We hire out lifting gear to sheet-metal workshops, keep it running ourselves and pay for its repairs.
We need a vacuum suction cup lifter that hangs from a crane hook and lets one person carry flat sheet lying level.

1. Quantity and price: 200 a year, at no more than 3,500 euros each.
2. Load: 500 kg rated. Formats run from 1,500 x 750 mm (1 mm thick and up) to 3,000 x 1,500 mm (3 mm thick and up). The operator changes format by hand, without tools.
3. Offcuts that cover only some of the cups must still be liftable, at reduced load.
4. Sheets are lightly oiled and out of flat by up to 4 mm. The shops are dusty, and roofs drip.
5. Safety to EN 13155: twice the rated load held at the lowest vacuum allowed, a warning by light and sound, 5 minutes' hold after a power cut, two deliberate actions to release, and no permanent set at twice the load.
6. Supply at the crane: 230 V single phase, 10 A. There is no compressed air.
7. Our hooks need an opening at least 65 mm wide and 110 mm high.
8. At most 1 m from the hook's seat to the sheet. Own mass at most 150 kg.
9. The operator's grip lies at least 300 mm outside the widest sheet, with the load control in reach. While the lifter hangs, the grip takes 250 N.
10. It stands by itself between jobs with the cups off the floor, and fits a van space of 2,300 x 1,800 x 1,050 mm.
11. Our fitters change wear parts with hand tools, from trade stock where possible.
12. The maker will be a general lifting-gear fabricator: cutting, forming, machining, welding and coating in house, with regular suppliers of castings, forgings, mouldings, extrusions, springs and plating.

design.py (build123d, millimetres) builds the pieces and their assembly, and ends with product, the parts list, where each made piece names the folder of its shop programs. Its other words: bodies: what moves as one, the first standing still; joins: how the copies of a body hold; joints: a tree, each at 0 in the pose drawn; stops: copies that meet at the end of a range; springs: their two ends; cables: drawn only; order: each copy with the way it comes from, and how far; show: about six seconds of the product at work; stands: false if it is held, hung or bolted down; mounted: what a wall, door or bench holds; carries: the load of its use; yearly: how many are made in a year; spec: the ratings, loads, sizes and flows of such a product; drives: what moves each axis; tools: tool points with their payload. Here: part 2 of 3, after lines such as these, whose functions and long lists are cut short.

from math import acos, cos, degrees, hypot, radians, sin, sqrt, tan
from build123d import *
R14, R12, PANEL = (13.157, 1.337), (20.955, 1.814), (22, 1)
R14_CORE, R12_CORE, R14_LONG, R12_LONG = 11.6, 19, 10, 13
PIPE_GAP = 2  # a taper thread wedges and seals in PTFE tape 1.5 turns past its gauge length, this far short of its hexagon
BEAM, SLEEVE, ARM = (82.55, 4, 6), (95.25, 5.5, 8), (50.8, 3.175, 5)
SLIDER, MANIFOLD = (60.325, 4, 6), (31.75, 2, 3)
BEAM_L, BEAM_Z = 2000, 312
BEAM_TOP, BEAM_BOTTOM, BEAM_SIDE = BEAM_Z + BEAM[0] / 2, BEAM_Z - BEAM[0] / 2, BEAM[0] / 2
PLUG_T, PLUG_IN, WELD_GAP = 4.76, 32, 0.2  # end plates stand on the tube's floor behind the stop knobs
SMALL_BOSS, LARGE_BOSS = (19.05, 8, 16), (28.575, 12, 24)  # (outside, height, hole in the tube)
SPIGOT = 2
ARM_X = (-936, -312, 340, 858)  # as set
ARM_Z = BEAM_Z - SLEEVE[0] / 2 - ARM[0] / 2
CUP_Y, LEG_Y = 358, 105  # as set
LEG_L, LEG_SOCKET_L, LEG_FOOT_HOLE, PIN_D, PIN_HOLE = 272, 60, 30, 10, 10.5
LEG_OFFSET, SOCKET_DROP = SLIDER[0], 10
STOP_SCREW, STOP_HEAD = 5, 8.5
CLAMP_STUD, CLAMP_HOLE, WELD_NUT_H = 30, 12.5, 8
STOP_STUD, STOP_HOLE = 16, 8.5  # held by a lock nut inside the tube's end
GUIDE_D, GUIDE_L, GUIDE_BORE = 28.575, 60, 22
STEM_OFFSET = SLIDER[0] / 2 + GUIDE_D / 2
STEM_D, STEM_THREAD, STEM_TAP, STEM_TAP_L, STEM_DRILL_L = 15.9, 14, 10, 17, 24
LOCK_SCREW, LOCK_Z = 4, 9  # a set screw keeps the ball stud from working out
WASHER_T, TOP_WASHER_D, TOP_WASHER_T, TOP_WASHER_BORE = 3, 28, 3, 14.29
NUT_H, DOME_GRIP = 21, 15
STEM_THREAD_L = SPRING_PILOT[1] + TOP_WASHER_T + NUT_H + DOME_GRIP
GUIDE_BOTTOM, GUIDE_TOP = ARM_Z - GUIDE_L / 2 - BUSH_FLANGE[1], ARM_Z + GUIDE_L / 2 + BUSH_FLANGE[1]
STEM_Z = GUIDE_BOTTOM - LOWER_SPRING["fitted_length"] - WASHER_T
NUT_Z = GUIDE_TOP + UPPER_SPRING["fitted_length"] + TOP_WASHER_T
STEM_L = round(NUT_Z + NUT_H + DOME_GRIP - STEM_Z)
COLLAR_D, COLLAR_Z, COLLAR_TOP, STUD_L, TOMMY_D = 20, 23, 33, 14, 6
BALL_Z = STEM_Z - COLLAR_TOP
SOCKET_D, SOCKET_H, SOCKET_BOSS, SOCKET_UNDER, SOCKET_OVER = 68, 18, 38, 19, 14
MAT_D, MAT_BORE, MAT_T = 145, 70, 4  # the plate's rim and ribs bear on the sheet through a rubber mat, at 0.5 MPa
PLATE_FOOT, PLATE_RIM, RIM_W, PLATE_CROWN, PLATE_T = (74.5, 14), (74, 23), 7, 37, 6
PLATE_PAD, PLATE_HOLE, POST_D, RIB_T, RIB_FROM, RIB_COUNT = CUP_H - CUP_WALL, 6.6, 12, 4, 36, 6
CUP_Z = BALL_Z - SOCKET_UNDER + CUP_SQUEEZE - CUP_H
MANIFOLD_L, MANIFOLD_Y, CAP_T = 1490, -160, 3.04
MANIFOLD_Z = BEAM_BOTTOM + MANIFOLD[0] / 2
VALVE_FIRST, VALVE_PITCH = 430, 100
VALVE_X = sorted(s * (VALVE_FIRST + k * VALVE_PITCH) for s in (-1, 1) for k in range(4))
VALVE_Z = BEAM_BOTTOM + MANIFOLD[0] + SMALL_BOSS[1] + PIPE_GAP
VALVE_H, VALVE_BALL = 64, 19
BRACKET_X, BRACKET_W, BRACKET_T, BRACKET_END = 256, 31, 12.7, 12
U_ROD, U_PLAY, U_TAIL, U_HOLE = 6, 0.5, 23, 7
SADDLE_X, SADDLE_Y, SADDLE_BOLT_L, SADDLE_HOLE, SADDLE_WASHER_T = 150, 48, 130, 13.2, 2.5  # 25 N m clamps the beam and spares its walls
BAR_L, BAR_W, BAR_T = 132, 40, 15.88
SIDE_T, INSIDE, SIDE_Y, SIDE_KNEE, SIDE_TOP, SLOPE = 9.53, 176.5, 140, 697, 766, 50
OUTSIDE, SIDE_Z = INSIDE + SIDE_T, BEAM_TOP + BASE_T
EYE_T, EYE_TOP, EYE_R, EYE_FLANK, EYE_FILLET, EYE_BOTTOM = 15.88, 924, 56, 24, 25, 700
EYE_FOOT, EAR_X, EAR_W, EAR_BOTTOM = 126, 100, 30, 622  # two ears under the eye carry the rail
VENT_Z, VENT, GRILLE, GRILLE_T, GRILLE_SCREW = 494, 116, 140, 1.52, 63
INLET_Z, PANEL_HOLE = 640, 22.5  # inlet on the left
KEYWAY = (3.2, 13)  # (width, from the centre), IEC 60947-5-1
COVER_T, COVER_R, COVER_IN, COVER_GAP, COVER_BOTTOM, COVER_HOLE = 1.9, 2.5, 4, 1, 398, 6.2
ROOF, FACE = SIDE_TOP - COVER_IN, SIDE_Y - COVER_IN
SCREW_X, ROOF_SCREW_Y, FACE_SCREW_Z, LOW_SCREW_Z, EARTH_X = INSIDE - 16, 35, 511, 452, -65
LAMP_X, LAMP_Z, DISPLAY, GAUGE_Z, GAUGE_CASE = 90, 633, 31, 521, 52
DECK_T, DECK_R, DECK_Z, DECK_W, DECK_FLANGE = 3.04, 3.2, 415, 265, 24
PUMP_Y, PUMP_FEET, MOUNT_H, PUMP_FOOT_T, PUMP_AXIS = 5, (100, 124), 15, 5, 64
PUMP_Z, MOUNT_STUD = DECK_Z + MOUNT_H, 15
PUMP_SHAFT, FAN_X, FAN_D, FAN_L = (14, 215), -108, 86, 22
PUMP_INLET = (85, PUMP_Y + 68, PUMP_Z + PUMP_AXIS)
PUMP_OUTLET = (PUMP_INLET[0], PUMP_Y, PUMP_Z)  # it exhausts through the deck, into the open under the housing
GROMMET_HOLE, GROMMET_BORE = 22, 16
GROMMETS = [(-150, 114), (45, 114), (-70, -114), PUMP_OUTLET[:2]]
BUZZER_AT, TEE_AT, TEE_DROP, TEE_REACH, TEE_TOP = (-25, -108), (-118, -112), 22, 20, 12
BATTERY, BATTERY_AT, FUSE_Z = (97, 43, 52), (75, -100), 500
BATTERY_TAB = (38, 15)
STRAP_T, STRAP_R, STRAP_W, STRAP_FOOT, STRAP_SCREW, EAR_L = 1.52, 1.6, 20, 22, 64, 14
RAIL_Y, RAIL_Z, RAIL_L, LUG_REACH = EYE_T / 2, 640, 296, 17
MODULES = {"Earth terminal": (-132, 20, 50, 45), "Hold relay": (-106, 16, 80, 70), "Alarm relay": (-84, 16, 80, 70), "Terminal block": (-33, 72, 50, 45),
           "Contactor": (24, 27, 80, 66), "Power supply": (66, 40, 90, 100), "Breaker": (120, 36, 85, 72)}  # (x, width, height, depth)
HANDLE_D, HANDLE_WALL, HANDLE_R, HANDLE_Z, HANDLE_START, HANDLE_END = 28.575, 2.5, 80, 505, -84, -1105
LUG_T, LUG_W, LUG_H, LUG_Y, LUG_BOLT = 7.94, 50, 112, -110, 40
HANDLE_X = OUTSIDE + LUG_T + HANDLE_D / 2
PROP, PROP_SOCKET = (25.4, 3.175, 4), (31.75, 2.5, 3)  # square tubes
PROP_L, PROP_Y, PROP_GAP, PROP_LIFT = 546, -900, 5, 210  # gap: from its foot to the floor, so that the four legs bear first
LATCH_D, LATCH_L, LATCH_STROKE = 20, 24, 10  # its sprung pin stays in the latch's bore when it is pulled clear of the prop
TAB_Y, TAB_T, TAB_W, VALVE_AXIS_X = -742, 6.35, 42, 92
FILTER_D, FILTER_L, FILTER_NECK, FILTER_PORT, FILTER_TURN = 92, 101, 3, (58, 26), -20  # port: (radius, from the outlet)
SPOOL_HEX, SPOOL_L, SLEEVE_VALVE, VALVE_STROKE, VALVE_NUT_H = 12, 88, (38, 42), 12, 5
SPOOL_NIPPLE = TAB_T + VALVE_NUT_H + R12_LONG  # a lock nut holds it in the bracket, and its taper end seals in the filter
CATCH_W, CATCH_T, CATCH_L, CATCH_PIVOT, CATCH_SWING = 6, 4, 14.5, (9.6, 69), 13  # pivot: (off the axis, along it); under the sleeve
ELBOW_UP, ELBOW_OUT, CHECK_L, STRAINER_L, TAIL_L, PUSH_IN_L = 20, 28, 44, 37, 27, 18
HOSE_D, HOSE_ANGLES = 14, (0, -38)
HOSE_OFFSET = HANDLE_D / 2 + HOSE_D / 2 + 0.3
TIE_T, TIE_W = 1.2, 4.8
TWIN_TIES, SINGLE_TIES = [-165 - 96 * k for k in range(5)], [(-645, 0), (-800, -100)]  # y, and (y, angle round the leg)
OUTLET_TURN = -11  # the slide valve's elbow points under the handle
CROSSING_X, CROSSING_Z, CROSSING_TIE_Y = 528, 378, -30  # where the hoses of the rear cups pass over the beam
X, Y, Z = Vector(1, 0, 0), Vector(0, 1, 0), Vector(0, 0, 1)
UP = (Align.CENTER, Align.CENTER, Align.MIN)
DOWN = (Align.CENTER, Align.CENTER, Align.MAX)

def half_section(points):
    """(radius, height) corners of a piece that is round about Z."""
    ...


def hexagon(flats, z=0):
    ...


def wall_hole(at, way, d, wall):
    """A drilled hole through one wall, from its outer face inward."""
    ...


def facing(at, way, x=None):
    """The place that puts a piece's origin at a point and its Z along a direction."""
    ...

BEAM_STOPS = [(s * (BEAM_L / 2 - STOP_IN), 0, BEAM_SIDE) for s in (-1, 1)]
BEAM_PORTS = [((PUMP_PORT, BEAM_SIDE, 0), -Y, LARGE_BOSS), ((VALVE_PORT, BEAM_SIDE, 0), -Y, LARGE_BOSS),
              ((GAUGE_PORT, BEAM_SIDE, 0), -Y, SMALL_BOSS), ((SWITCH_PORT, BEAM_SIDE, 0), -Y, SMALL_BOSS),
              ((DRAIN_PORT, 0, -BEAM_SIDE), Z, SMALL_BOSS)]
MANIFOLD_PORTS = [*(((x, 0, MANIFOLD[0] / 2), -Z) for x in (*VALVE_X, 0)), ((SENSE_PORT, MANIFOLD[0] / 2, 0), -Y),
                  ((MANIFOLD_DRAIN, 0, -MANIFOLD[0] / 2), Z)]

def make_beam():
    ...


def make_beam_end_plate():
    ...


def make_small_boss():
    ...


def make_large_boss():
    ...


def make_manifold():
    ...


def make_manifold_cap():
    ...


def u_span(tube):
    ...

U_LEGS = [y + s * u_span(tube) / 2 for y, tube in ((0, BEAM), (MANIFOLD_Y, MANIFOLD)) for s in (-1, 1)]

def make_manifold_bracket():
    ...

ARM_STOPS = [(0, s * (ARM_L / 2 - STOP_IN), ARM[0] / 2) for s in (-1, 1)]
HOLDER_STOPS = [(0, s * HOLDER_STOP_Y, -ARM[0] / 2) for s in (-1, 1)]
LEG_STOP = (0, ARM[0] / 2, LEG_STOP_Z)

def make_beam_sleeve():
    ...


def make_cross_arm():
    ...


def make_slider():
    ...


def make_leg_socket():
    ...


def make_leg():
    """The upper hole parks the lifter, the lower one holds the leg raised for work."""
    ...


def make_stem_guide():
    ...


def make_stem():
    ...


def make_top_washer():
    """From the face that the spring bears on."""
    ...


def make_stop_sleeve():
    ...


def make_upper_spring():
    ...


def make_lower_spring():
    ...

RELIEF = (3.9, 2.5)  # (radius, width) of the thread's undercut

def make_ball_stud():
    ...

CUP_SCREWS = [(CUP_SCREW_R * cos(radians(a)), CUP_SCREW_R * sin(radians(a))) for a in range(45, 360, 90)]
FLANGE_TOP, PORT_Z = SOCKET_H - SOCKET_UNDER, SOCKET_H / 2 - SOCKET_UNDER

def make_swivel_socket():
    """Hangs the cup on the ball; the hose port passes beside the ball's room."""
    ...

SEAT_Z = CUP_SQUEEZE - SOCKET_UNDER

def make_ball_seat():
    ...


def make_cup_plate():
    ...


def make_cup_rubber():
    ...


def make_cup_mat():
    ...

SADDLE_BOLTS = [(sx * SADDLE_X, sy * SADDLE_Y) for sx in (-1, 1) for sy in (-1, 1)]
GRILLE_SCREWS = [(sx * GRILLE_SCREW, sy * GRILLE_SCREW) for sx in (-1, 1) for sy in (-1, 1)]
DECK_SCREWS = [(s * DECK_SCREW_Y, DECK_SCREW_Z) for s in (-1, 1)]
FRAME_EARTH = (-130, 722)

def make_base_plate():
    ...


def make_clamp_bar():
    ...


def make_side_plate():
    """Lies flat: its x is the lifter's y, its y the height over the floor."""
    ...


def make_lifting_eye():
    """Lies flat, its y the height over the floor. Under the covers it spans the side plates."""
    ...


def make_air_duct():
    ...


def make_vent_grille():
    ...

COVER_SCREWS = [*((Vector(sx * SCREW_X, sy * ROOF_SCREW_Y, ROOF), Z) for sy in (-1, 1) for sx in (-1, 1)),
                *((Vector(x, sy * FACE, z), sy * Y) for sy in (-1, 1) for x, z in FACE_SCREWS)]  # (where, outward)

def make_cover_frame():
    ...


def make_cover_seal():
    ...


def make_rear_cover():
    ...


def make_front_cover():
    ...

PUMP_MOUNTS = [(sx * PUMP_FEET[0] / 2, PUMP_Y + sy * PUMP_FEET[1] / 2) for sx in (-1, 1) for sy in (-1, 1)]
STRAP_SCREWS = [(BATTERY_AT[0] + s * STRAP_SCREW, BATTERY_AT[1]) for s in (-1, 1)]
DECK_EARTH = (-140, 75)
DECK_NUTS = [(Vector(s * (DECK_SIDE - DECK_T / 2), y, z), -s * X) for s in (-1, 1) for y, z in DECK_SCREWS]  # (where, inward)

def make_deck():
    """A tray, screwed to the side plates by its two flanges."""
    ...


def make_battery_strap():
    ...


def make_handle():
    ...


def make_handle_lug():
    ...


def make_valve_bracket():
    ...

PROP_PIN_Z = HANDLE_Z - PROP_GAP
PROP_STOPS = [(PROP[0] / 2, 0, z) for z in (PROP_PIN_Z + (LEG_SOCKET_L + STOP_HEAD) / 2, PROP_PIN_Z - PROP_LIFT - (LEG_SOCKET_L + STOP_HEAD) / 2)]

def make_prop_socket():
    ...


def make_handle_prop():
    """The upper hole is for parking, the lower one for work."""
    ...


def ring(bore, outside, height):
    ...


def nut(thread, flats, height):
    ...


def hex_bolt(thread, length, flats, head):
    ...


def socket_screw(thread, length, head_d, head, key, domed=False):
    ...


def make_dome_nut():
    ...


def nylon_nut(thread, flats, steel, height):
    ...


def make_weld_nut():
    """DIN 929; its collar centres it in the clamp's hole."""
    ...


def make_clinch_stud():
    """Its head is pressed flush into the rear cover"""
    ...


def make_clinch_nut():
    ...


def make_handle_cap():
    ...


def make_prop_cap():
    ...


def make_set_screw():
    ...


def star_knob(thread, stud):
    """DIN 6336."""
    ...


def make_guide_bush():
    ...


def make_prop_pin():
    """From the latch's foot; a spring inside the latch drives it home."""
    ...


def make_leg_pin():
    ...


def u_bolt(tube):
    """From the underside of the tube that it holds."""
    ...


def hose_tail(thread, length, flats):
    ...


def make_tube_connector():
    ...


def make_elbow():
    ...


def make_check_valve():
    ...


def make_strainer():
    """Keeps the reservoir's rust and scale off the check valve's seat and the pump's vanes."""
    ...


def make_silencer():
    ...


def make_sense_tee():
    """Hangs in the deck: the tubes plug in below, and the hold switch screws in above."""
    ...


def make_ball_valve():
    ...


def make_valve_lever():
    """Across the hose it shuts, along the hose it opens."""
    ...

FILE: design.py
def make_slide_valve():
    with BuildPart() as valve:
        Cylinder(R12[0] / 2, SPOOL_NIPPLE, align=DOWN)
        extrude(hexagon(27), SPOOL_HEX)
        Cylinder(12, SPOOL_L, align=UP)
        extrude(hexagon(27, SPOOL_HEX + VALVE_STROKE + SLEEVE_VALVE[1]), SPOOL_L - SPOOL_HEX - VALVE_STROKE - SLEEVE_VALVE[1])
        Hole(6.5)
        add(wall_hole((0, 0, SPOOL_L), -Z, R12[0], R12_LONG + 1), mode=Mode.SUBTRACT)
        with Locations((0, CATCH_PIVOT[0] - CATCH_T / 2 - 0.05, CATCH_PIVOT[1] + CATCH_T / 2 + 0.05)):
            Box(CATCH_W + 0.2, 2 * CATCH_T, CATCH_L + CATCH_T / 2 + 0.3, align=(Align.CENTER, Align.MIN, Align.MAX), mode=Mode.SUBTRACT)
    return valve.part


def make_valve_catch():
    """A sprung pawl in the valve's body. At grip it rises behind the sleeve, and a thumb must press it down to let the sleeve back."""
    with BuildPart() as catch:
        with BuildSketch(Plane.YZ):
            with Locations(CATCH_PIVOT):
                Circle(CATCH_T / 2)
                Rectangle(CATCH_T, CATCH_L, align=(Align.CENTER, Align.MAX))
        extrude(amount=CATCH_W / 2, both=True)
    return catch.part


def make_valve_sleeve():
    rim, length = SLEEVE_VALVE[0] / 2, SLEEVE_VALVE[1]
    with BuildPart() as sleeve:
        revolve(half_section([(12.05, 0), (rim - 1.5, 0), (rim, 1.5), (rim, 11), (rim - 1.5, 13), (rim - 1.5, length - 13), (rim, length - 11),
                              (rim, length - 1.5), (rim - 1.5, length), (12.05, length)]), Axis.Z)
    return sleeve.part


def make_filter():
    """From the outlet in the bowl's floor; the lid is at the far end."""
    rim = FILTER_D / 2
    with BuildPart() as bowl:
        with BuildSketch(Plane.XZ) as section:
            Polygon((0, 0), (16, 0), (16, FILTER_NECK), (rim, FILTER_NECK), (rim, FILTER_L - 22), (rim + 3, FILTER_L - 22), (rim + 3, FILTER_L - 8),
                    (rim - 5, FILTER_L), (0, FILTER_L), align=None)
            fillet([v for v in section.vertices() if abs(v.X - rim) < 0.01 and abs(v.Y - FILTER_NECK) < 0.01], 8)
        revolve(axis=Axis.Z)
        add(wall_hole((FILTER_PORT[0], 0, FILTER_PORT[1]), -X, 30, 20))
        revolve(half_section([(0, 15), (rim - 4, 15), (rim - 4, FILTER_L - 8), (0, FILTER_L - 8)]), Axis.Z, mode=Mode.SUBTRACT)
        add([wall_hole((0, 0, 0), Z, R12[0], 17), wall_hole((FILTER_PORT[0], 0, FILTER_PORT[1]), -X, R12[0], 20)], mode=Mode.SUBTRACT)
    return bowl.part


def make_filter_clips():
    """One of the wire toggles that hold the filter's lid."""
    rim = FILTER_D / 2
    with BuildPart() as clips:
        with BuildPart(mode=Mode.PRIVATE) as clip:
            with BuildLine() as line:
                FilletPolyline((rim + 1.3, -7, 35), (rim + 9, -7, 55), (rim + 6, -7, FILTER_L - 2), (rim - 8, -7, FILTER_L + 2), (rim - 8, 7, FILTER_L + 2),
                               (rim + 6, 7, FILTER_L - 2), (rim + 9, 7, 55), (rim + 1.3, 7, 35), radius=3)
            with BuildSketch(Plane(origin=line.wire() @ 0, z_dir=line.wire() % 0)):
                Circle(1.2)
            sweep(path=line.wire())
            with Locations((rim + 2, 0, 43)):
                Box(4, 17, 22)
        add(clip.part)
    return clips.part


def make_pump():
    """Dry rotary vane pump on its motor, with fan cowl and terminal box."""
    inlet, outlet = (Vector(port) - (0, PUMP_Y, PUMP_Z) for port in (PUMP_INLET, PUMP_OUTLET))
    with BuildPart() as pump:
        with BuildSketch():
            RectangleRounded(PUMP_FEET[0] + 24, PUMP_FEET[1] + 22, 6)
            with GridLocations(*PUMP_FEET, 2, 2):
                Circle(3.3, mode=Mode.SUBTRACT)
        extrude(amount=PUMP_FOOT_T)
        Box(100, 50, 25, align=UP)
        with BuildSketch(Plane.XY.offset(PUMP_AXIS)):
            Polygon((-120, 0), (-120, 42), (-112, 52), (-75, 52), (-75, 45), (45, 45), (45, 56), (112, 56), (120, 48), (120, 0), align=None)
        revolve(axis=Axis((0, 0, PUMP_AXIS), X))
        with BuildSketch(Plane.YZ.offset(-72)):
            with Locations((0, PUMP_AXIS)):
                with PolarLocations(47, 18):
                    Rectangle(9, 2.5)
        extrude(amount=114)
        with Locations((-15, 0, PUMP_AXIS + 40)):
            Box(70, 60, 34, align=UP)
        add([wall_hole(inlet, -Y, 30, 20), wall_hole(outlet, Z, 22, 12)])
        add([wall_hole(inlet, -Y, R12[0], R12_LONG + 3), wall_hole(outlet, Z, R14[0], R14_LONG + 2), wall_hole((FAN_X - 4, 0, PUMP_AXIS), X, FAN_D + 4, FAN_L + 7.5),
             wall_hole((FAN_X, 0, PUMP_AXIS), X, PUMP_SHAFT[0] + 0.1, PUMP_SHAFT[1])], mode=Mode.SUBTRACT)
        with BuildSketch(Plane.YZ.offset(-120)):
            with Locations((0, PUMP_AXIS)):
                with PolarLocations(25, 12):
                    SlotOverall(24, 5)
        extrude(amount=10, mode=Mode.SUBTRACT)
    return pump.part


def make_pump_rotor():
    """The motor's shaft with its cooling fan."""
    with BuildPart() as rotor:
        Cylinder(PUMP_SHAFT[0] / 2, PUMP_SHAFT[1], align=UP)
        Cylinder(14, FAN_L, align=UP)
        with PolarLocations(FAN_D / 4 + 4, 8):
            Box(FAN_D / 2 - 8, 2, FAN_L, align=UP)
    return rotor.part


def make_pump_mount():
    with BuildPart() as mount:
        Cylinder(10, MOUNT_H, align=UP)
        Cylinder(3, MOUNT_H + MOUNT_STUD, align=UP)
        Cylinder(3, MOUNT_STUD, align=DOWN)
    return mount.part


def make_grommet():
    bore, neck = GROMMET_BORE / 2, GROMMET_HOLE / 2
    with BuildPart() as grommet:
        revolve(half_section([(bore, 2), (neck + 3, 2), (neck + 3, 0), (neck, 0), (neck, -DECK_T), (neck + 1.5, -DECK_T), (neck, -DECK_T - 2),
                              (bore, -DECK_T - 2)]), Axis.Z)
    return grommet.part


def make_earth_lug():
    with BuildPart() as lug:
        Cylinder(5, 1, align=UP)
        Hole(2.65)
        with Locations((5, 0, 0)):
            Box(4, 4, 1, align=UP)
        add(wall_hole((6.5, 0, 2), X, 3.9, LUG_REACH - 7))
    return lug.part


def make_battery():
    with BuildPart() as battery:
        Box(*BATTERY, align=UP)
        with Locations(*((s * BATTERY_TAB[0], BATTERY_TAB[1], BATTERY[2]) for s in (-1, 1))):
            Box(4.8, 0.8, 6, align=UP)
    return battery.part


def make_rail():
    """EN 60715 top-hat rail, 35 x 7.5, standing on its back."""
    half = [(12.5, 1), (12.5, 7.5), (17.5, 7.5), (17.5, 6.5), (13.5, 6.5), (13.5, 0)]
    with BuildPart() as rail:
        with BuildSketch(Plane.YZ):
            Polygon(*half, *((-u, v) for u, v in reversed(half)), align=None)
        extrude(amount=RAIL_L / 2, both=True)
        add([wall_hole((s * EAR_X, 0, 0), Z, COVER_HOLE, 1) for s in (-1, 1)], mode=Mode.SUBTRACT)
    return rail.part


def rail_module(name):
    """Clips over the rail's lips."""
    _, width, height, depth = MODULES[name]
    with BuildPart() as module:
        with Locations((0, 0, 4)):
            Box(width, height, 0.7 * depth - 4, align=UP)
            Box(width, min(45, height - 20), depth - 4, align=UP)
            Box(width, 34, 3.5, align=UP, mode=Mode.SUBTRACT)
        with Locations((0, 0, 6.45)):
            Box(width, 35.1, 1.05, align=UP, mode=Mode.SUBTRACT)
    return module.part


def panel_device(head, thread, depth):
    """head: (radius, height) corners in front of the panel; a threaded barrel lies behind it."""
    with BuildPart() as device:
        revolve(half_section([(0, -depth), (thread / 2, -depth), (thread / 2, 0), *head, (0, head[-1][1])]), Axis.Z)
    return device.part


LAMP_DEPTH, INLET_DEPTH, GAUGE_DEPTH, DISPLAY_DEPTH, SWITCH_L, STOP_STROKE = 42, 34, 36, 30, 52, 4


def push_button(floor):
    """The collar and body of a 22 mm button; its cap runs in it."""
    with BuildPart() as body:
        add(panel_device([(15, 0), (15, 9), (14, 11)], PANEL[0], LAMP_DEPTH))
        add(wall_hole((0, 0, floor), Z, 22.2, 11), mode=Mode.SUBTRACT)
    return body.part


def make_stop_head():
    """A red mushroom, lit from inside as the alarm lamp."""
    with BuildPart() as head:
        with BuildSketch(Plane.XZ):
            with BuildLine():
                Polyline((0, 30), (0, 1 + STOP_STROKE), (11, 1 + STOP_STROKE), (11, 16), (17, 18), (17, 25))
                TangentArc((0, 30), (17, 25), tangent=(1, 0))
            make_face()
        revolve(axis=Axis.Z)
    return head.part


def keyed_device(head):
    """A nose in the side plate's keyway keeps it from turning."""
    with BuildPart() as device:
        add(panel_device(head, PANEL[0], INLET_DEPTH))
        Box(KEYWAY[1] - 0.4, KEYWAY[0] - 0.4, 4, align=(Align.MIN, Align.CENTER, Align.MAX))
    return device.part


def make_mains_inlet():
    with BuildPart() as inlet:
        add(keyed_device([(17, 0), (17, 3), (13, 3), (13, 8)]))
        add(wall_hole((0, 0, 8), -Z, 18, 13.5), mode=Mode.SUBTRACT)
        with Locations((0, 0, -6)):
            with PolarLocations(4.5, 3):
                Cylinder(1.25, 10, align=UP)
            with Locations((-8.5, 0, 0)):
                Box(2, 3, 14, align=UP)
    return inlet.part


def make_main_switch():
    with BuildPart() as switch:
        add(keyed_device([(15, 0), (15, 8), (13, 10)]))
        Box(26, 7, 22, align=UP)
    return switch.part


def make_vacuum_gauge():
    with BuildPart() as gauge:
        add(panel_device([(31, 0), (31, 4), (28, 8), (23, 8), (22, 5)], GAUGE_CASE, GAUGE_DEPTH))
        add(wall_hole((0, 0, -GAUGE_DEPTH), -Z, 12, 11.5))
        add(wall_hole((0, 0, -GAUGE_DEPTH - 12), Z, 4, 10), mode=Mode.SUBTRACT)
        with BuildSketch(Plane.XY.offset(5)):  # a tick for every 10 kPa
            with PolarLocations(18, 11, start_angle=-45, angular_range=270, endpoint=True):
                Rectangle(4, 0.8)
        extrude(amount=-0.3, mode=Mode.SUBTRACT)
        with BuildSketch(Plane.XY.offset(5)):
            Circle(2.5)
            Rectangle(15, 1.2, rotation=-45, align=(Align.MIN, Align.CENTER))
        extrude(amount=1)
    return gauge.part


def make_vacuum_display():
    with BuildPart() as display:
        with BuildSketch():
            RectangleRounded(42, 42, 3)
        extrude(amount=8)
        Box(DISPLAY, DISPLAY, DISPLAY_DEPTH, align=DOWN)
        with Locations((0, 3, 8)):
            Box(26, 22, 1.5, align=DOWN, mode=Mode.SUBTRACT)
        with Locations(*((x, -14, 8) for x in (-9, 0, 9))):
            Cylinder(2.5, 1, align=UP)
    return display.part


def make_display_screen():
    with BuildPart() as screen:
        Box(26, 22, 1, align=UP)
    return screen.part


def make_panel_clip():
    with BuildPart() as clip:
        Box(39, 39, 12, align=UP)
        Box(DISPLAY, DISPLAY, 12, align=UP, mode=Mode.SUBTRACT)
    return clip.part


def make_pressure_switch():
    with BuildPart() as switch:
        Cylinder(R14[0] / 2, R14_LONG, align=DOWN)
        extrude(hexagon(24), 10)
        with Locations((0, 0, 10)):
            Cylinder(16, SWITCH_L - 22, align=UP)
        Cylinder(8, SWITCH_L, align=UP)
    return switch.part


def hose_spot(angle, out=0):
    """Of a hose that is tied to the handle, across the leg from its centre."""
    return (HOSE_OFFSET + out) * cos(radians(angle)), (HOSE_OFFSET + out) * sin(radians(angle))


def make_pair_tie():
    """Round two hoses that lie side by side."""
    with BuildPart() as tie:
        with BuildSketch():
            SlotCenterToCenter(HOSE_D, HOSE_D + 2 * TIE_T)
            with Locations((HOSE_D + 3, 0)):
                Rectangle(5, 6)
            SlotCenterToCenter(HOSE_D, HOSE_D, mode=Mode.SUBTRACT)
        extrude(amount=TIE_W / 2, both=True)
    return tie.part


def cable_tie(hoses):
    """Round the handle's leg and one or two hoses."""
    def hull(grow):
        rounds = [(Vector(0, 0), HANDLE_D / 2 + grow), *((Vector(hose_spot(a)), HOSE_D / 2 + 0.3 + grow) for a in reversed(HOSE_ANGLES[:hoses]))]
        spans = []
        for (a, ra), (b, rb) in zip(rounds, rounds[1:] + rounds[:1]):
            out = (b - a).normalized().rotate(Axis.Z, -degrees(acos((ra - rb) / (b - a).length)))
            spans.append((a + out * ra, b + out * rb))
        with BuildSketch() as band:
            with BuildLine():
                for (start, end), (following, _) in zip(spans, spans[1:] + spans[:1]):
                    Line(start, end)
                    TangentArc(end, following, tangent=end - start)
            make_face()
        return band.sketch

    outer, inner = hull(TIE_T), hull(0)
    with BuildPart() as tie:
        extrude(outer, TIE_W, dir=Z)
        with Locations((HOSE_OFFSET + HOSE_D / 2 + 3, 0, 0)):
            Box(5, 6, TIE_W, align=UP)
        extrude(inner, TIE_W, dir=Z, mode=Mode.SUBTRACT)
    return tie.part


# ---------------------------------------------------------------- places

INWARD = [1 if x < 0 else -1 for x in ARM_X]
ARMS = [Pos(x, 0, 0) * Rot(0, 0, 0 if s > 0 else 180) for x, s in zip(ARM_X, INWARD)]
CUPS = [(a, side) for a in range(4) for side in (-1, 1)]  # (arm, front or rear)
LEGS = [(a, side) for a in (0, 3) for side in (-1, 1)]
SLIDERS = [Pos(0, side * y, ARM_Z) * ARMS[a] for units, y in ((CUPS, CUP_Y), (LEGS, LEG_Y)) for a, side in units]
STEMS = [Pos(ARM_X[a] + INWARD[a] * STEM_OFFSET, side * CUP_Y, 0) for a, side in CUPS]
PORT_WAY = [INWARD[a] * (1 if a in (0, 3) else -1) for a, _ in CUPS]  # the hoses of two arms meet between them
SWIVELS = [stem * Rot(0, 0, 0 if way > 0 else 180) for stem, way in zip(STEMS, PORT_WAY)]
LEG_SPOTS = [Vector(ARM_X[a] + INWARD[a] * LEG_OFFSET, side * LEG_Y, 0) for a, side in LEGS]
LEG_PLACES = [Pos(spot) * Rot(0, 0, 0 if side < 0 else 180) for spot, (_, side) in zip(LEG_SPOTS, LEGS)]  # the stop screw faces the beam
PROP_AT = Vector(HANDLE_D / 2 + PROP_SOCKET[0] / 2 - HANDLE_X, PROP_Y, HANDLE_Z)  # the middle of its socket
PROP_PLACE = Pos(PROP_AT - PROP_PIN_Z * Z)
STOP_SCREWS = [*(place * facing(LEG_STOP, Y) for place in LEG_PLACES), *(facing(Vector(HOLDER_STOPS[0]) + (ARM_X[a], 0, ARM_Z), -Z) for a in (0, 3)),
               *(PROP_PLACE * facing(at, X) for at in PROP_STOPS)]
PROP_LATCH = facing(PROP_AT - PROP_SOCKET[0] / 2 * Y, -Y)
CLAMP_FACES = [*((Pos(x, 0, BEAM_Z), BEAM, SLEEVE) for x in ARM_X), *((place * Rot(0, -90, 0), ARM, SLIDER) for place in SLIDERS)]
CLAMP_KNOBS = [place * Pos(0, 0, inner[0] / 2 + CLAMP_STUD) for place, inner, _ in CLAMP_FACES]
STOP_SPOTS = [*((Pos(ARM_X[a], s * ARM_STOPS[1][1], ARM_Z + ARM[0] / 2), ARM[1], s * Y) for a, s in CUPS),
              *((Pos(s * BEAM_STOPS[1][0], 0, BEAM_TOP), BEAM[1], s * X) for s in (-1, 1))]  # (place, wall, way to the tube's end)
CUP_TAILS = [place * Pos(SOCKET_D / 2 + PIPE_GAP, 0, BALL_Z + PORT_Z) * Rot(0, 90, 0) * Rot(0, 0, 90) for place in SWIVELS]

BEAM_BOSSES = [facing(Vector(at) + BEAM_Z * Z, -way, X) for at, way, _ in BEAM_PORTS]
MANIFOLD_BOSSES = [facing(Vector(at) + (0, MANIFOLD_Y, MANIFOLD_Z), -way, X) for at, way in MANIFOLD_PORTS]
ON_SMALL, ON_LARGE = Pos(0, 0, SMALL_BOSS[1] + PIPE_GAP), Pos(0, 0, LARGE_BOSS[1] + PIPE_GAP)
IN_ELBOW = Pos(ELBOW_OUT + PIPE_GAP, 0, ELBOW_UP) * Rot(0, 90, 0)
SPOOL = facing((VALVE_AXIS_X, TAB_Y - TAB_T, HANDLE_Z), -Y, X)
VALVE_NUT = facing((VALVE_AXIS_X, TAB_Y, HANDLE_Z), Y, X)
FILTER = VALVE_NUT * Pos(0, 0, VALVE_NUT_H + PIPE_GAP) * Rot(0, 0, -FILTER_TURN)
STRAINER = BEAM_BOSSES[0] * ON_LARGE
ELBOWS = [STRAINER * Pos(0, 0, STRAINER_L + PIPE_GAP) * Rot(0, 0, 180), BEAM_BOSSES[1] * ON_LARGE, facing(Vector(PUMP_INLET) + PIPE_GAP * Y, Y, -X),
          SPOOL * Pos(0, 0, SPOOL_L + PIPE_GAP) * Rot(0, 0, OUTLET_TURN)]
CHECK = ELBOWS[0] * IN_ELBOW
MAIN_TAILS = [CHECK * Pos(0, 0, CHECK_L + PIPE_GAP), *(place * IN_ELBOW for place in ELBOWS[1:]),
              FILTER * Pos(FILTER_PORT[0] + PIPE_GAP, 0, FILTER_PORT[1]) * Rot(0, 90, 0)]
CONNECTORS = [BEAM_BOSSES[2] * ON_SMALL, MANIFOLD_BOSSES[9] * ON_SMALL]

RAIL_SPOTS = [facing((s * EAR_X, RAIL_Y + 1, RAIL_Z), Y) for s in (-1, 1)]
EARTH_SPOT = facing((FRAME_EARTH[0], EYE_T / 2 + 1, FRAME_EARTH[1]), Y, -Z)
BUZZER, TEE = facing((*BUZZER_AT, DECK_Z - DECK_T), -Z, X), Pos(*TEE_AT, DECK_Z - DECK_T)
HOLD_SWITCH = TEE * Pos(0, 0, TEE_TOP + PIPE_GAP)
EARTH_STUDS = [(facing((EARTH_X, -FACE, FACE_SCREW_Z), -Y, Z), COVER_T), (facing((-EARTH_X, FACE, FACE_SCREW_Z), Y, Z), COVER_T),
               (facing((*DECK_EARTH, DECK_Z - DECK_T), -Z, X), DECK_T)]
PANEL_SPOTS = {name: facing((x, -FACE, z), -Y, X) for name, x, z in
               (("stop", -LAMP_X, LAMP_Z), ("button", LAMP_X, LAMP_Z), ("display", 0, LAMP_Z), ("gauge", 0, GAUGE_Z))}
SIDE_SPOTS = [facing((s * OUTSIDE, 0, INLET_Z), s * X, Y) for s in (-1, 1)]
VENTS = [facing((s * OUTSIDE, 0, VENT_Z), s * X, Y) for s in (-1, 1)]
LUGS = [facing((s * OUTSIDE, LUG_Y, HANDLE_Z), s * X, Y) for s in (-1, 1)]
FLIP = Rot(180, 0, 0)


def behind(place, wall):
    return place * Pos(0, 0, -wall) * FLIP


def on_rail(name):
    return facing((MODULES[name][0], RAIL_Y, RAIL_Z), Y, X)


EARTH_LUGS = [*(behind(p, wall) for p, wall in EARTH_STUDS), EARTH_SPOT * Pos(0, 0, -1)]
BATTERY_TABS = [Vector(*BATTERY_AT, DECK_Z + BATTERY[2] + 6) + (s * BATTERY_TAB[0], BATTERY_TAB[1], 0) for s in (-1, 1)]


if __name__ == "__main__":
    small_boss, large_boss, end_plate, cap = make_small_boss(), make_large_boss(), make_beam_end_plate(), make_manifold_cap()
    sleeve, arm, slider, socket, leg, leg_pin = make_beam_sleeve(), make_cross_arm(), make_slider(), make_leg_socket(), make_leg(), make_leg_pin()
    guide, bush, stem, stop_sleeve, ball_stud = make_stem_guide(), make_guide_bush(), make_stem(), make_stop_sleeve(), make_ball_stud()
    upper_spring, lower_spring, swivel, seat = make_upper_spring(), make_lower_spring(), make_swivel_socket(), make_ball_seat()
    plate, rubber, mat, cup_screw = make_cup_plate(), make_cup_rubber(), make_cup_mat(), socket_screw(6, 20, 10, 6, 5)
    clamp_knob, stop_knob, weld_nut = star_knob(10, CLAMP_STUD), star_knob(8, STOP_STUD), make_weld_nut()
    washer, top_washer, saddle_washer, set_screw = ring(17, 30, WASHER_T), make_top_washer(), ring(13, 24, SADDLE_WASHER_T), make_set_screw()
    stem_nut, dome_nut, lock_nut = nut(STEM_THREAD, 22, NUT_H), make_dome_nut(), nylon_nut(6, 10, 5.2, 7)
    small_nut, stop_nut, saddle_nut = nylon_nut(5, 8, 4.7, 6.2), nylon_nut(8, 13, 6.8, 9.2), nylon_nut(12, 18, 10.8, 14.4)
    bracket, beam_u, manifold_u = make_manifold_bracket(), u_bolt(BEAM), u_bolt(MANIFOLD)
    valve, lever, small_tail, main_tail = make_ball_valve(), make_valve_lever(), hose_tail(R14, R14_LONG, 17), hose_tail(R12, R12_LONG, 22)
    elbow, connector, clip = make_elbow(), make_tube_connector(), make_filter_clips()
    side, bar, grille, lug = make_side_plate(), make_clamp_bar(), make_vent_grille(), make_handle_lug()
    saddle_bolt, handle_bolt, grille_screw = hex_bolt(12, SADDLE_BOLT_L, 18, 7.5), hex_bolt(8, 16, 13, 5.3), socket_screw(4, 10, 7.6, 2.2, 2.5, True)
    short_screw, long_screw = (socket_screw(5, length, 9.5, 2.75, 3, True) for length in (10, 12))
    deck_screw, clinch_nut, stop_screw = socket_screw(6, 20, 10.5, 3.3, 4, True), make_clinch_nut(), socket_screw(STOP_SCREW, 6, STOP_HEAD, 5, 4)
    panel_nut, ring_lug, pressure_switch, drain_plug = nut(PANEL[0], 26, 5), make_earth_lug(), make_pressure_switch(), hex_bolt(R14[0], R14_LONG, 17, 6)
    mount, grommet, handle_cap = make_pump_mount(), make_grommet(), make_handle_cap()
    twin_tie, single_tie, pair_tie = cable_tie(2), cable_tie(1), make_pair_tie()
    assembly = Compound(children=[
        Pos(0, 0, BEAM_Z) * make_beam(),  # Beam-1
        *[facing((s * (BEAM_L / 2 - PLUG_IN), 0, BEAM_Z - WELD_GAP), -s * X, Y) * end_plate for s in (-1, 1)],  # Beam end plate
        *[p * large_boss for p in BEAM_BOSSES[:2]],  # Large boss
        *[p * small_boss for p in MANIFOLD_BOSSES + BEAM_BOSSES[2:]],  # Small boss
        Pos(0, MANIFOLD_Y, MANIFOLD_Z) * make_manifold(),  # Manifold-1
        *[facing((s * MANIFOLD_L / 2, MANIFOLD_Y, MANIFOLD_Z), s * X, Y) * cap for s in (-1, 1)],  # Manifold cap
        *[Pos(s * BRACKET_X, 0, BEAM_BOTTOM - BRACKET_T) * bracket for s in (-1, 1)],  # Manifold bracket
        *[Pos(s * BRACKET_X, 0, BEAM_BOTTOM) * beam_u for s in (-1, 1)],  # Beam U bolt
        *[Pos(s * BRACKET_X, MANIFOLD_Y, BEAM_BOTTOM) * manifold_u for s in (-1, 1)],  # Manifold U bolt
        *[Pos(s * BRACKET_X, y, BEAM_BOTTOM - BRACKET_T) * FLIP * lock_nut for s in (-1, 1) for y in U_LEGS],  # U bolt nut
        *[Pos(x, MANIFOLD_Y, VALVE_Z) * valve for x in VALVE_X],  # Ball valve
        *[Pos(x, MANIFOLD_Y, VALVE_Z) * lever for x in VALVE_X],  # Valve lever
        *[p * small_tail for p in (*CUP_TAILS, MANIFOLD_BOSSES[8] * ON_SMALL)],  # Hose tail
        *[p * connector for p in CONNECTORS],  # Tube connector
        *[p * elbow for p in ELBOWS],  # Elbow
        *[p * main_tail for p in MAIN_TAILS],  # Main hose tail
        CHECK * make_check_valve(),  # Check valve-1
        STRAINER * make_strainer(),  # Strainer-1
        BEAM_BOSSES[3] * ON_SMALL * pressure_switch,  # Pump switch-1
        *[p * ON_SMALL * drain_plug for p in (BEAM_BOSSES[4], MANIFOLD_BOSSES[10])],  # Drain plug
        *[Pos(0, 0, BEAM_Z) * p * sleeve for p in ARMS],  # Beam sleeve
        *[Pos(0, 0, ARM_Z) * p * arm for p in ARMS],  # Cross arm
        *[p * slider for p in SLIDERS],  # Slider
        *[p * Pos(0, 0, outer[0] / 2) * weld_nut for p, _, outer in CLAMP_FACES],  # Weld nut
        *[p * clamp_knob for p in CLAMP_KNOBS],  # Clamp knob
        *[p * stop_knob for p, _, _ in STOP_SPOTS],  # Stop knob
        *[behind(p, wall) * stop_nut for p, wall, _ in STOP_SPOTS],  # Stop nut
        *[p * Pos(0, 0, ARM_Z - SOCKET_DROP) * socket for p in LEG_PLACES],  # Leg socket
        *[p * leg for p in LEG_PLACES],  # Leg
        *[p * stop_screw for p in STOP_SCREWS],  # Stop screw
        *[facing(p + (0, s * SLIDER[0] / 2, ARM_Z), s * Y) * leg_pin for p, (_, s) in zip(LEG_SPOTS, LEGS)],  # Leg pin
        *[p * Pos(0, 0, ARM_Z) * guide for p in STEMS],  # Stem guide
        *[p * Pos(0, 0, ARM_Z) * end * Pos(0, 0, GUIDE_L / 2) * bush for end in (Rot(), FLIP) for p in STEMS],  # Guide bush
        *[p * Pos(0, 0, STEM_Z) * stem for p in STEMS],  # Stem
        *[p * Pos(0, 0, BALL_Z) * ball_stud for p in STEMS],  # Ball stud
        *[p * facing((STEM_TAP / 2 + LOCK_SCREW, 0, STEM_Z + LOCK_Z), X) * set_screw for p in STEMS],  # Lock screw
        *[p * Pos(0, 0, STEM_Z) * washer for p in STEMS],  # Foot washer
        *[p * Pos(0, 0, NUT_Z - TOP_WASHER_T) * top_washer for p in STEMS],  # Top washer
        *[p * Pos(0, 0, GUIDE_TOP) * stop_sleeve for p in STEMS],  # Stop sleeve
        *[p * Pos(0, 0, GUIDE_TOP) * upper_spring for p in STEMS],  # Upper spring
        *[p * Pos(0, 0, STEM_Z + WASHER_T) * lower_spring for p in STEMS],  # Lower spring
        *[p * Pos(0, 0, NUT_Z) * stem_nut for p in STEMS],  # Stem nut
        *[p * Pos(0, 0, NUT_Z + NUT_H) * dome_nut for p in STEMS],  # Dome nut
        *[p * Pos(0, 0, BALL_Z) * swivel for p in SWIVELS],  # Swivel socket
        *[p * Pos(0, 0, BALL_Z + SEAT_Z) * seat for p in SWIVELS],  # Ball seat
        *[p * Pos(0, 0, CUP_Z) * rubber for p in SWIVELS],  # Cup rubber
        *[p * Pos(0, 0, CUP_Z) * plate for p in SWIVELS],  # Cup plate
        *[p * Pos(0, 0, CUP_Z + PLATE_FOOT[1] - MAT_T) * mat for p in SWIVELS],  # Cup mat
        *[p * Pos(x, y, CUP_Z + PLATE_PAD - PLATE_T) * FLIP * cup_screw for p in SWIVELS for x, y in CUP_SCREWS],  # Cup screw
        Pos(0, 0, BEAM_TOP) * make_base_plate(),  # Base plate-1
        *[Pos(s * SADDLE_X, 0, BEAM_BOTTOM - BAR_T) * bar for s in (-1, 1)],  # Clamp bar
        *[Pos(x, y, BEAM_BOTTOM - BAR_T) * FLIP * saddle_bolt for x, y in SADDLE_BOLTS],  # Saddle bolt
        *[Pos(x, y, SIDE_Z) * saddle_washer for x, y in SADDLE_BOLTS],  # Saddle washer
        *[Pos(x, y, SIDE_Z + SADDLE_WASHER_T) * saddle_nut for x, y in SADDLE_BOLTS],  # Saddle nut
        *[facing((x, 0, 0), X, Y) * side for x in (-OUTSIDE, INSIDE)],  # Side plate
        facing((0, EYE_T / 2, 0), -Y, X) * make_lifting_eye(),  # Lifting eye-1
        Pos(0, 0, 0) * make_cover_frame(),  # Cover frame-1
        Pos(0, 0, 0) * make_cover_seal(),  # Cover seal-1
        Pos(0, 0, 0) * make_front_cover(),  # Front cover-1
        Rot(0, 0, 180) * make_rear_cover(),  # Rear cover-1
        *[facing(at, way) * short_screw for at, way in COVER_SCREWS],  # Cover screw
        *[p * short_screw for p in (*RAIL_SPOTS, EARTH_SPOT)],  # Eye screw
        *[p * grille for p in VENTS],  # Vent grille
        facing((-OUTSIDE, PUMP_Y, PUMP_Z + PUMP_AXIS), X) * make_air_duct(),  # Air duct-1
        *[p * Pos(u, v, GRILLE_T) * grille_screw for p in VENTS for u, v in GRILLE_SCREWS],  # Grille screw
        *[p * long_screw for p, _ in EARTH_STUDS[::2]],  # Earth screw
        behind(EARTH_STUDS[1][0], 0) * make_clinch_stud(),  # Earth stud-1
        *[p * ring_lug for p in EARTH_LUGS],  # Earth lug
        *[behind(p, wall + 1) * small_nut for p, wall in EARTH_STUDS],  # Earth nut
        PANEL_SPOTS["stop"] * push_button(1),  # Stop button-1
        PANEL_SPOTS["stop"] * make_stop_head(),  # Stop head-1
        PANEL_SPOTS["button"] * push_button(3),  # Start button-1
        PANEL_SPOTS["button"] * Pos(0, 0, 6) * panel_device([(11, 7), (9, 8)], PANEL[0], 0.5),  # Button lens-1

        PANEL_SPOTS["display"] * make_vacuum_display(),  # Vacuum switch-1
        PANEL_SPOTS["display"] * Pos(0, 3, 6.5) * make_display_screen(),  # Switch screen-1
        behind(PANEL_SPOTS["display"], COVER_T) * make_panel_clip(),  # Panel clip-1
        PANEL_SPOTS["gauge"] * make_vacuum_gauge(),  # Vacuum gauge-1
        behind(PANEL_SPOTS["gauge"], COVER_T) * ring(GAUGE_CASE, 62, 10),  # Gauge ring-1
        SIDE_SPOTS[0] * make_mains_inlet(),  # Mains inlet-1
        SIDE_SPOTS[1] * make_main_switch(),  # Main switch-1
        *[p * panel_nut for p in (behind(PANEL_SPOTS["stop"], COVER_T), behind(PANEL_SPOTS["button"], COVER_T), *(behind(s, SIDE_T) for s in SIDE_SPOTS))],  # Panel nut
        Pos(0, 0, 0) * make_deck(),  # Deck-1
        *[facing(at, way) * clinch_nut for at, way in DECK_NUTS],  # Deck nut
        *[facing((s * OUTSIDE, y, z), s * X) * deck_screw for s in (-1, 1) for y, z in DECK_SCREWS],  # Deck screw
        BUZZER * panel_device([(15, 0), (15, 9), (13, 12)], PANEL[0], LAMP_DEPTH),  # Alarm buzzer-1
        TEE * make_sense_tee(),  # Sense tee-1
        HOLD_SWITCH * pressure_switch,  # Hold switch-1
        *[Pos(x, y, DECK_Z) * panel_nut for x, y in (BUZZER_AT, TEE_AT)],  # Panel nut
        *[Pos(x, y, DECK_Z) * grommet for x, y in GROMMETS],  # Grommet
        *[Pos(x, y, DECK_Z) * mount for x, y in PUMP_MOUNTS],  # Pump mount
        Pos(0, PUMP_Y, PUMP_Z) * make_pump(),  # Vacuum pump-1
        facing((FAN_X, PUMP_Y, PUMP_Z + PUMP_AXIS), X) * make_pump_rotor(),  # Pump rotor-1
        facing(Vector(PUMP_OUTLET) - PIPE_GAP * Z, -Z) * make_silencer(),  # Silencer-1
        *[Pos(x, y, 0) * p * lock_nut for p in (Pos(0, 0, DECK_Z - DECK_T) * FLIP, Pos(0, 0, PUMP_Z + PUMP_FOOT_T)) for x, y in PUMP_MOUNTS],  # Mount nut
        Pos(*BATTERY_AT, DECK_Z) * make_battery(),  # Battery-1
        Pos(*BATTERY_AT, DECK_Z) * make_battery_strap(),  # Battery strap-1
        Pos(BATTERY_TABS[1].X, BATTERY_TABS[1].Y, FUSE_Z) * ring(3, 11, 40),  # Battery fuse-1
        *[Pos(x, y, DECK_Z + STRAP_T) * long_screw for x, y in STRAP_SCREWS],  # Strap screw
        *[Pos(x, y, DECK_Z - DECK_T) * FLIP * small_nut for x, y in STRAP_SCREWS],  # Strap nut
        facing((0, RAIL_Y, RAIL_Z), Y, X) * make_rail(),  # Mounting rail-1
        on_rail("Earth terminal") * rail_module("Earth terminal"),  # Earth terminal-1
        on_rail("Breaker") * rail_module("Breaker"),  # Breaker-1
        on_rail("Contactor") * rail_module("Contactor"),  # Contactor-1
        on_rail("Power supply") * rail_module("Power supply"),  # Power supply-1
        on_rail("Alarm relay") * rail_module("Alarm relay"),  # Alarm relay-1
        on_rail("Hold relay") * rail_module("Hold relay"),  # Hold relay-1
        on_rail("Terminal block") * rail_module("Terminal block"),  # Terminal block-1
        Pos(0, 0, HANDLE_Z) * make_handle(),  # Handle-1
        *[facing((s * HANDLE_X, HANDLE_START, HANDLE_Z), Y) * handle_cap for s in (-1, 1)],  # Handle cap
        Pos(PROP_AT) * make_prop_socket(),  # Prop socket-1
        PROP_PLACE * make_handle_prop(),  # Handle prop-1
        PROP_PLACE * Pos(0, 0, PROP_L) * make_prop_cap(),  # Prop cap-1
        PROP_LATCH * ring(PIN_D + 0.2, LATCH_D, LATCH_L),  # Prop latch-1
        PROP_LATCH * make_prop_pin(),  # Prop pin-1
        *[p * lug for p in LUGS],  # Handle lug
        *[p * Pos(0, s * LUG_BOLT, LUG_T) * handle_bolt for p in LUGS for s in (-1, 1)],  # Handle bolt
        facing((VALVE_AXIS_X, TAB_Y, HANDLE_Z), -Y, X) * make_valve_bracket(),  # Valve bracket-1
        SPOOL * make_slide_valve(),  # Slide valve-1
        SPOOL * Pos(0, 0, SPOOL_HEX + VALVE_STROKE) * make_valve_sleeve(),  # Valve sleeve-1
        SPOOL * make_valve_catch(),  # Valve catch-1
        VALVE_NUT * nut(R12[0], 27, VALVE_NUT_H),  # Valve nut-1
        FILTER * make_filter(),  # Filter-1
        *[FILTER * Rot(0, 0, a) * clip for a in (60, 180, 300)],  # Filter clip
        *[facing((HANDLE_X, y, HANDLE_Z), -Y, X) * twin_tie for y in TWIN_TIES],  # Twin hose tie
        *[facing((HANDLE_X, y, HANDLE_Z), -Y, X) * Rot(0, 0, angle) * single_tie for y, angle in SINGLE_TIES],  # Hose tie
        *[facing((s * CROSSING_X, CROSSING_TIE_Y, CROSSING_Z), Y, X) * pair_tie for s in (-1, 1)],  # Pair tie
    ])


# ---------------------------------------------------------------- hoses and wires

def one(name, k):
    return f"{name}-{k + 1}"


def many(name, *span):
    return [one(name, k) for k in range(*span)]


def xyz(v):
    return [round(c, 3) for c in Vector(v)]


def way_of(place):
    return Plane(place).z_dir


def out_of(place, distance):
    return place.position + way_of(place) * distance


def run(d, finish, corners, bodies=None, widest=8):
    """A hose or wire along straights, joined by arcs of three to `widest` diameters' radius. bodies: one for each corner."""
    corners = [Vector(c) for c in corners]
    bodies = bodies or ["frame"] * len(corners)
    ways = [(b - a).normalized() for a, b in zip(corners, corners[1:])]
    spans = [(b - a).length for a, b in zip(corners, corners[1:])]
    halves = [0, *(tan(acos(min(1, u.dot(v))) / 2) for u, v in zip(ways, ways[1:])), 0]
    through = [[bodies[0], xyz(corners[0]), xyz(ways[0])]]
    for k in range(1, len(corners) - 1):
        radius = min(widest * d, *(0.97 * spans[j] / (halves[j] + halves[j + 1]) for j in (k - 1, k)))
        before, after, cut = ways[k - 1], ways[k], radius * halves[k]
        middle = corners[k] + (after - before).normalized() * (hypot(radius, cut) - radius)
        for at, way in ((corners[k] - before * cut, before), (middle, (before + after).normalized()), (corners[k] + after * cut, after)):
            if (at - Vector(through[-1][1])).length > d and (at - corners[-1]).length > d:
                through.append([bodies[k], xyz(at), xyz(way)])
    through.append([bodies[-1], xyz(corners[-1]), xyz(ways[-1])])
    return {"d": d, "finish": finish, "through": through}


HOSE = "#c9c2cf plastic"  # wire-reinforced clear PVC, 10 x 14
CUP_VALVES = [1, 0, 2, 3, 5, 4, 6, 7]  # which ball valve feeds each cup


def cup_hose(k):
    """Fast only at its valve and its cup: its slack hangs in the bay between two arms, and is pushed along by hand as they are set."""
    arm, side = CUPS[k]
    outer, s = arm in (0, 3), -INWARD[arm]
    start = Vector(VALVE_X[CUP_VALVES[k]], MANIFOLD_Y, VALVE_Z + VALVE_H)
    end, swing = out_of(CUP_TAILS[k], TAIL_L), out_of(CUP_TAILS[k], TAIL_L + 115)
    arch, next_x = start.Z + (50 if side < 0 else 68), start.X + s * VALVE_PITCH * (1 if outer == (side < 0) else -1)
    corners, across = [start, (start.X, start.Y, arch)], s * (CROSSING_X + (HOSE_D if outer else -HOSE_D) / 2)
    if side < 0:  # arches to the next valve, and drops between manifold and beam
        corners += [(next_x, -120, arch), *([(next_x, -120, 250), (swing.X - s * 12, -225, 115)] if outer else [(next_x, -120, 150)])]
    elif outer:  # dips between manifold and beam, and crosses the beam
        corners += [(next_x, -115, arch), (next_x, -115, 270), (across, -82, 270), (across, -82, CROSSING_Z), (across, 80, CROSSING_Z), (s * 600, 130, 130)]
    else:
        corners += [(across, -140, arch), (across, -68, CROSSING_Z), (across, 86, CROSSING_Z), (s * 545, 110, 60)]
    return run(HOSE_D, HOSE, [*corners, swing, end], ["frame"] * (len(corners) - 1) + [f"cup {k + 1}"] * 3)


def along_handle(angle, y, out=0):
    across, up = hose_spot(angle, out)
    return Vector(HANDLE_X + across, y, HANDLE_Z + up)


def main_hoses():
    pump_end, valve_end, filter_end = (out_of(MAIN_TAILS[k], TAIL_L) for k in (2, 3, 4))
    check_end, beam_end, feed = out_of(MAIN_TAILS[0], TAIL_L), out_of(MAIN_TAILS[1], TAIL_L), out_of(MANIFOLD_BOSSES[8] * ON_SMALL, TAIL_L)
    (gx, gy), (upper, lower), (last_y, under) = GROMMETS[0], HOSE_ANGLES, SINGLE_TIES[1]
    upper_x, lower_x = (along_handle(angle, 0).X for angle in HOSE_ANGLES)
    return [
        run(HOSE_D, HOSE, [check_end, (gx, gy, check_end.Z), (gx, gy, pump_end.Z), pump_end - 60 * X, pump_end], widest=4.5),
        run(HOSE_D, HOSE, [beam_end, (upper_x, beam_end.Y, BEAM_Z), along_handle(upper, beam_end.Y), along_handle(upper, -660), along_handle(-25, -712, 9),
                           along_handle(-72, -750, 11), along_handle(under, last_y + 14), along_handle(under, valve_end.Y), valve_end], widest=5),
        run(HOSE_D, HOSE, [feed, feed + 48 * Z, (110, -120, feed.Z + 48), (162, -115, 345), (lower_x, -112, 345), along_handle(lower, -112),
                           along_handle(lower, -585), out_of(MAIN_TAILS[4], TAIL_L + 50), filter_end], widest=3.7),
    ]


def sense_tubes():
    """The gauge reads the reservoir; the hold switch and the digital switch read the cups' side of the slide valve."""
    tank, cups = (out_of(place, PUSH_IN_L) for place in CONNECTORS)
    gauge, display = out_of(PANEL_SPOTS["gauge"], -GAUGE_DEPTH - 12), out_of(PANEL_SPOTS["display"], -DISPLAY_DEPTH) - 7 * X
    left, right = (out_of(TEE, -TEE_DROP) + s * TEE_REACH * X for s in (-1, 1))
    x, y = GROMMETS[2]
    return [run(6, "blue plastic", corners, widest=4) for corners in (
        [tank, (tank.X, 112, BEAM_Z), (tank.X - 12, 112, 378), (x + 3.5, y, 378), (x + 3.5, y, 440), (-48, -63, GAUGE_Z), (0, -63, GAUGE_Z), gauge],
        [cups, (cups.X, cups.Y + 31, MANIFOLD_Z), (cups.X, left.Y, 345), (cups.X, left.Y, left.Z), left],
        [right, (x - 3.5, y, right.Z), (x - 3.5, y, 440), (-52, -78, LAMP_Z), (display.X, -78, LAMP_Z), display])]


def terminal(name, end, across=0, out=25):
    """On the top (1) or bottom (-1) of a module, so far out from the rail."""
    x, _, height, _ = MODULES[name]
    return Vector(x + across, RAIL_Y + out, RAIL_Z + end * height / 2)


def wiring():
    """Mains cords of 1 mm2 a core, earth wires of 1.5 mm2 and control cords of 0.5 mm2."""
    mains, control, earth = (6, "black rubber"), (4, "grey plastic"), (3, "#9cc21c plastic")
    inlet, switch = (out_of(place, -INLET_DEPTH) for place in SIDE_SPOTS)
    stop, button = (out_of(PANEL_SPOTS[name], -LAMP_DEPTH) for name in ("stop", "button"))
    buzzer, hold = out_of(BUZZER, -LAMP_DEPTH), out_of(HOLD_SWITCH, SWITCH_L)
    display, sensor = out_of(PANEL_SPOTS["display"], -DISPLAY_DEPTH) + 7 * X, out_of(BEAM_BOSSES[3] * ON_SMALL, SWITCH_L)
    motor = Vector(10, PUMP_Y + 30, PUMP_Z + PUMP_AXIS + 48)
    minus, plus = BATTERY_TABS
    front, rear, deck, frame = (out_of(place, 2) + LUG_REACH * Plane(place).x_dir for place in EARTH_LUGS)
    x, y = GROMMETS[1]

    def to(kind, start, end, level, *via):
        """Ends at a terminal, which it meets upright from that level."""
        return run(*kind, [start, *via, (end.X, end.Y, level), end])

    def link(kind, start, end, level):
        return to(kind, start, end, level, (start.X, start.Y, level))

    def panel(start, across, level):
        end = terminal("Terminal block", 1, across, 12)
        loop = [(start.X, start.Y + y, z) for y, z in ((20, start.Z), (20, 580), (52, 580), (52, level))]  # lets the cover come 150 mm forward
        return to(control, start, end, level, *loop, (end.X, -16, level))

    def from_deck(start, across, level):
        end = terminal("Terminal block", -1, across, 14)
        return to(control, start, end, level, start + 25 * Z, (start.X, -58, 562), (end.X, -30, level))

    ground = terminal("Earth terminal", -1, -5, 28), terminal("Earth terminal", -1, 5, 28)
    past_ears = [(s * along, out, INLET_Z + 4) for s, along, out in ((-1, 142, 0), (-1, 122, -15), (1, 122, -15), (1, 142, 0))]
    feed, supply = terminal("Contactor", -1, -6, 24), terminal("Power supply", 1, -10, 58)
    return [
        run(*mains, [inlet + 4 * Z, *past_ears, switch + 4 * Z]),
        to(mains, switch - 5 * Z, terminal("Breaker", -1, 0, 36), 574, (122, 0, INLET_Z - 5), (122, 0, 574)),
        link(mains, terminal("Breaker", 1, -6, 20), terminal("Power supply", 1, 0, 20), 708),
        link(mains, terminal("Breaker", 1, 6, 38), terminal("Contactor", 1, 5, 38), 716),
        run(*mains, [feed, feed - 19.5 * Z, (motor.X + 22, 80, feed.Z - 19.5), motor + 45 * Y, motor]),
        to(earth, inlet - 6 * Z, terminal("Earth terminal", -1, 0, 16), 598, (-128, 0, INLET_Z - 6), (-128, 0, 598)),
        to(earth, motor + (-50, 0, 14), ground[1], motor.Z + 24, motor + (-50, 17, 14)),
        to(earth, deck, ground[0], 590, deck + 15 * X, deck + (15, 0, 130)),
        run(*earth, [frame, frame - 14 * Z, (end := terminal("Earth terminal", 1, 3, 12)) + 14 * Z, end]),
        to(earth, rear, terminal("Earth terminal", 1, 5, 26), 690, rear + 25 * Z, (rear.X, 120, 570), (-120, 100, 620), (-127, 100, 690)),
        to(earth, front, terminal("Earth terminal", 1, -6, 18), 684, front + 25 * Z, (-138, -60, 600), (-138, -40, 684)),
        link((3, "black plastic"), minus, terminal("Power supply", -1, -12, 30), 580),
        link((3, "red plastic"), plus, terminal("Power supply", -1, 12, 30), 580),
        to(control, supply, terminal("Terminal block", 1, 14, 26), 706, supply + 21 * Z, (-10, supply.Y, 706)),
        link(control, terminal("Contactor", 1, -2, 20), terminal("Terminal block", 1, 24, 26), 698),
        link(control, terminal("Alarm relay", 1, 0, 30), terminal("Terminal block", 1, -14, 26), 696),
        link(control, terminal("Hold relay", 1, 0, 34), terminal("Terminal block", 1, 4, 26), 708),
        link(control, terminal("Hold relay", -1, 0, 26), terminal("Terminal block", -1, -22, 26), 584),
        panel(stop, -24, 684), panel(display, 4, 684), panel(button, 24, 690),
        from_deck(hold, -26, 590), from_deck(buzzer, 4, 590),
        to(control, sensor, terminal("Terminal block", -1, -10, 26), 590, sensor + 16 * Y, sensor + (0, 16, 35), (x, y, 375), (x, y, 545), (-20, 104, 590)),
    ]


# ---------------------------------------------------------------- product

STEEL, ZINC, YELLOW, GREY_PAINT = "mild steel S235", "zinc steel", "#e8a50c paint", "#a7b2b9 paint"


def made(name, material=STEEL, finish=ZINC, **more):
    return {name: {"folder": name.lower().replace(" ", "_"), "material": material, "finish": finish, **more}}


def bought(name, what, finish=None, material=None, grams=None, *threads):
    given = {"finish": finish, "material": material, "grams": grams, "threads": list(threads)}
    return {name: {"bought": what, **{key: value for key, value in given.items() if value}}}


def thread(size, start, end, male=False):
    return {"male": male, "d": size[0], "pitch": size[1], "from": xyz(start), "to": xyz(end)}


def male(size, length):
    return thread(size, (0, 0, 0), (0, 0, -length), True)


def female(size, mouth, way, length):
    return thread(size, mouth, Vector(mouth) + way * length)


def u_threads(tube):
    return [thread((6, 1), (0, s * u_span(tube) / 2, 0), (0, s * u_span(tube) / 2, -U_TAIL), True) for s in (-1, 1)]


BRASS, BLACK, GREY = ("brass", "brass CW617N"), ("black plastic", "PA6"), ("light grey plastic", "PA6-GF30 V0")
BALL_VALVE = "ball valve R1/4 with hose tail and ear clamp, for vacuum"
SLIDE_VALVE = "3/2 hand slide valve R1/2 with sprung safety catch"
FILTER_NAME = "inline vacuum filter Rp1/2 with paper element and three lid clips"
BUTTON = "22 mm latching push button switch with green LED 12 V"
STOP_BUTTON = "22 mm mushroom stop button switch, latching, twist to release, one break contact, with flashing red LED 12 V 0.3 W"
DISPLAY_NAME = "digital vacuum switch 12 V, 0 to -101 kPa, two outputs"
LATCH_NAME = f"weld-on spring latch, {PIN_D} mm pin, {LATCH_STROKE} mm stroke"
PUMP = "dry rotary vane vacuum pump with motor 230 V 180 W, 4 m3/h, -85 kPa, with thermal cut-out"
PIECES = {
    **made("Beam", finish=GREY_PAINT), **made("Beam end plate", finish=GREY_PAINT), **made("Manifold", finish=GREY_PAINT),
    **made("Manifold cap", finish=GREY_PAINT), **made("Manifold bracket"),
    **made("Large boss", finish=GREY_PAINT, threads=[female(R12, (0, 0, LARGE_BOSS[1]), -Z, LARGE_BOSS[1] + SPIGOT)]),
    **made("Small boss", finish=GREY_PAINT, threads=[female(R14, (0, 0, SMALL_BOSS[1]), -Z, SMALL_BOSS[1] + SPIGOT)]),
    **made("Beam sleeve"), **made("Cross arm"), **made("Slider"), **made("Leg socket"), **made("Leg"), **made("Stem guide"),
    **made("Stem", "steel C45", threads=[female((STEM_TAP, 1.5), (0, 0, 0), Z, STEM_TAP_L),
                                         thread((STEM_THREAD, 2), (0, 0, STEM_L), (0, 0, STEM_L - STEM_THREAD_L + 3), True)]),
    **made("Ball stud", "steel C45", threads=[thread((STEM_TAP, 1.5), (0, 0, COLLAR_TOP + STUD_L), (0, 0, COLLAR_TOP + RELIEF[1]), True)]),
    **made("Top washer", "free-cutting steel 11SMnPb30"), **made("Stop sleeve"), **made("Upper spring", "spring steel"), **made("Lower spring", "spring steel"),
    **made("Swivel socket", "free-cutting steel 11SMnPb30"), **made("Ball seat", "acetal (POM)", "white plastic"),
    **made("Cup plate", "aluminium A356", "aluminium"), **made("Cup rubber", "rubber NBR", "black rubber"), **made("Cup mat", "rubber NBR", "black rubber"),
    **made("Base plate", finish=YELLOW), **made("Side plate", finish=YELLOW), **made("Lifting eye", "structural steel S355", YELLOW),
    **made("Cover frame", finish=YELLOW), **made("Clamp bar"), **made("Front cover", "steel DC01", YELLOW), **made("Rear cover", "steel DC01", YELLOW),
    **made("Vent grille", "steel DC01", "black paint"), **made("Air duct", finish="black paint"), **made("Deck"), **made("Battery strap", "steel DC01"),
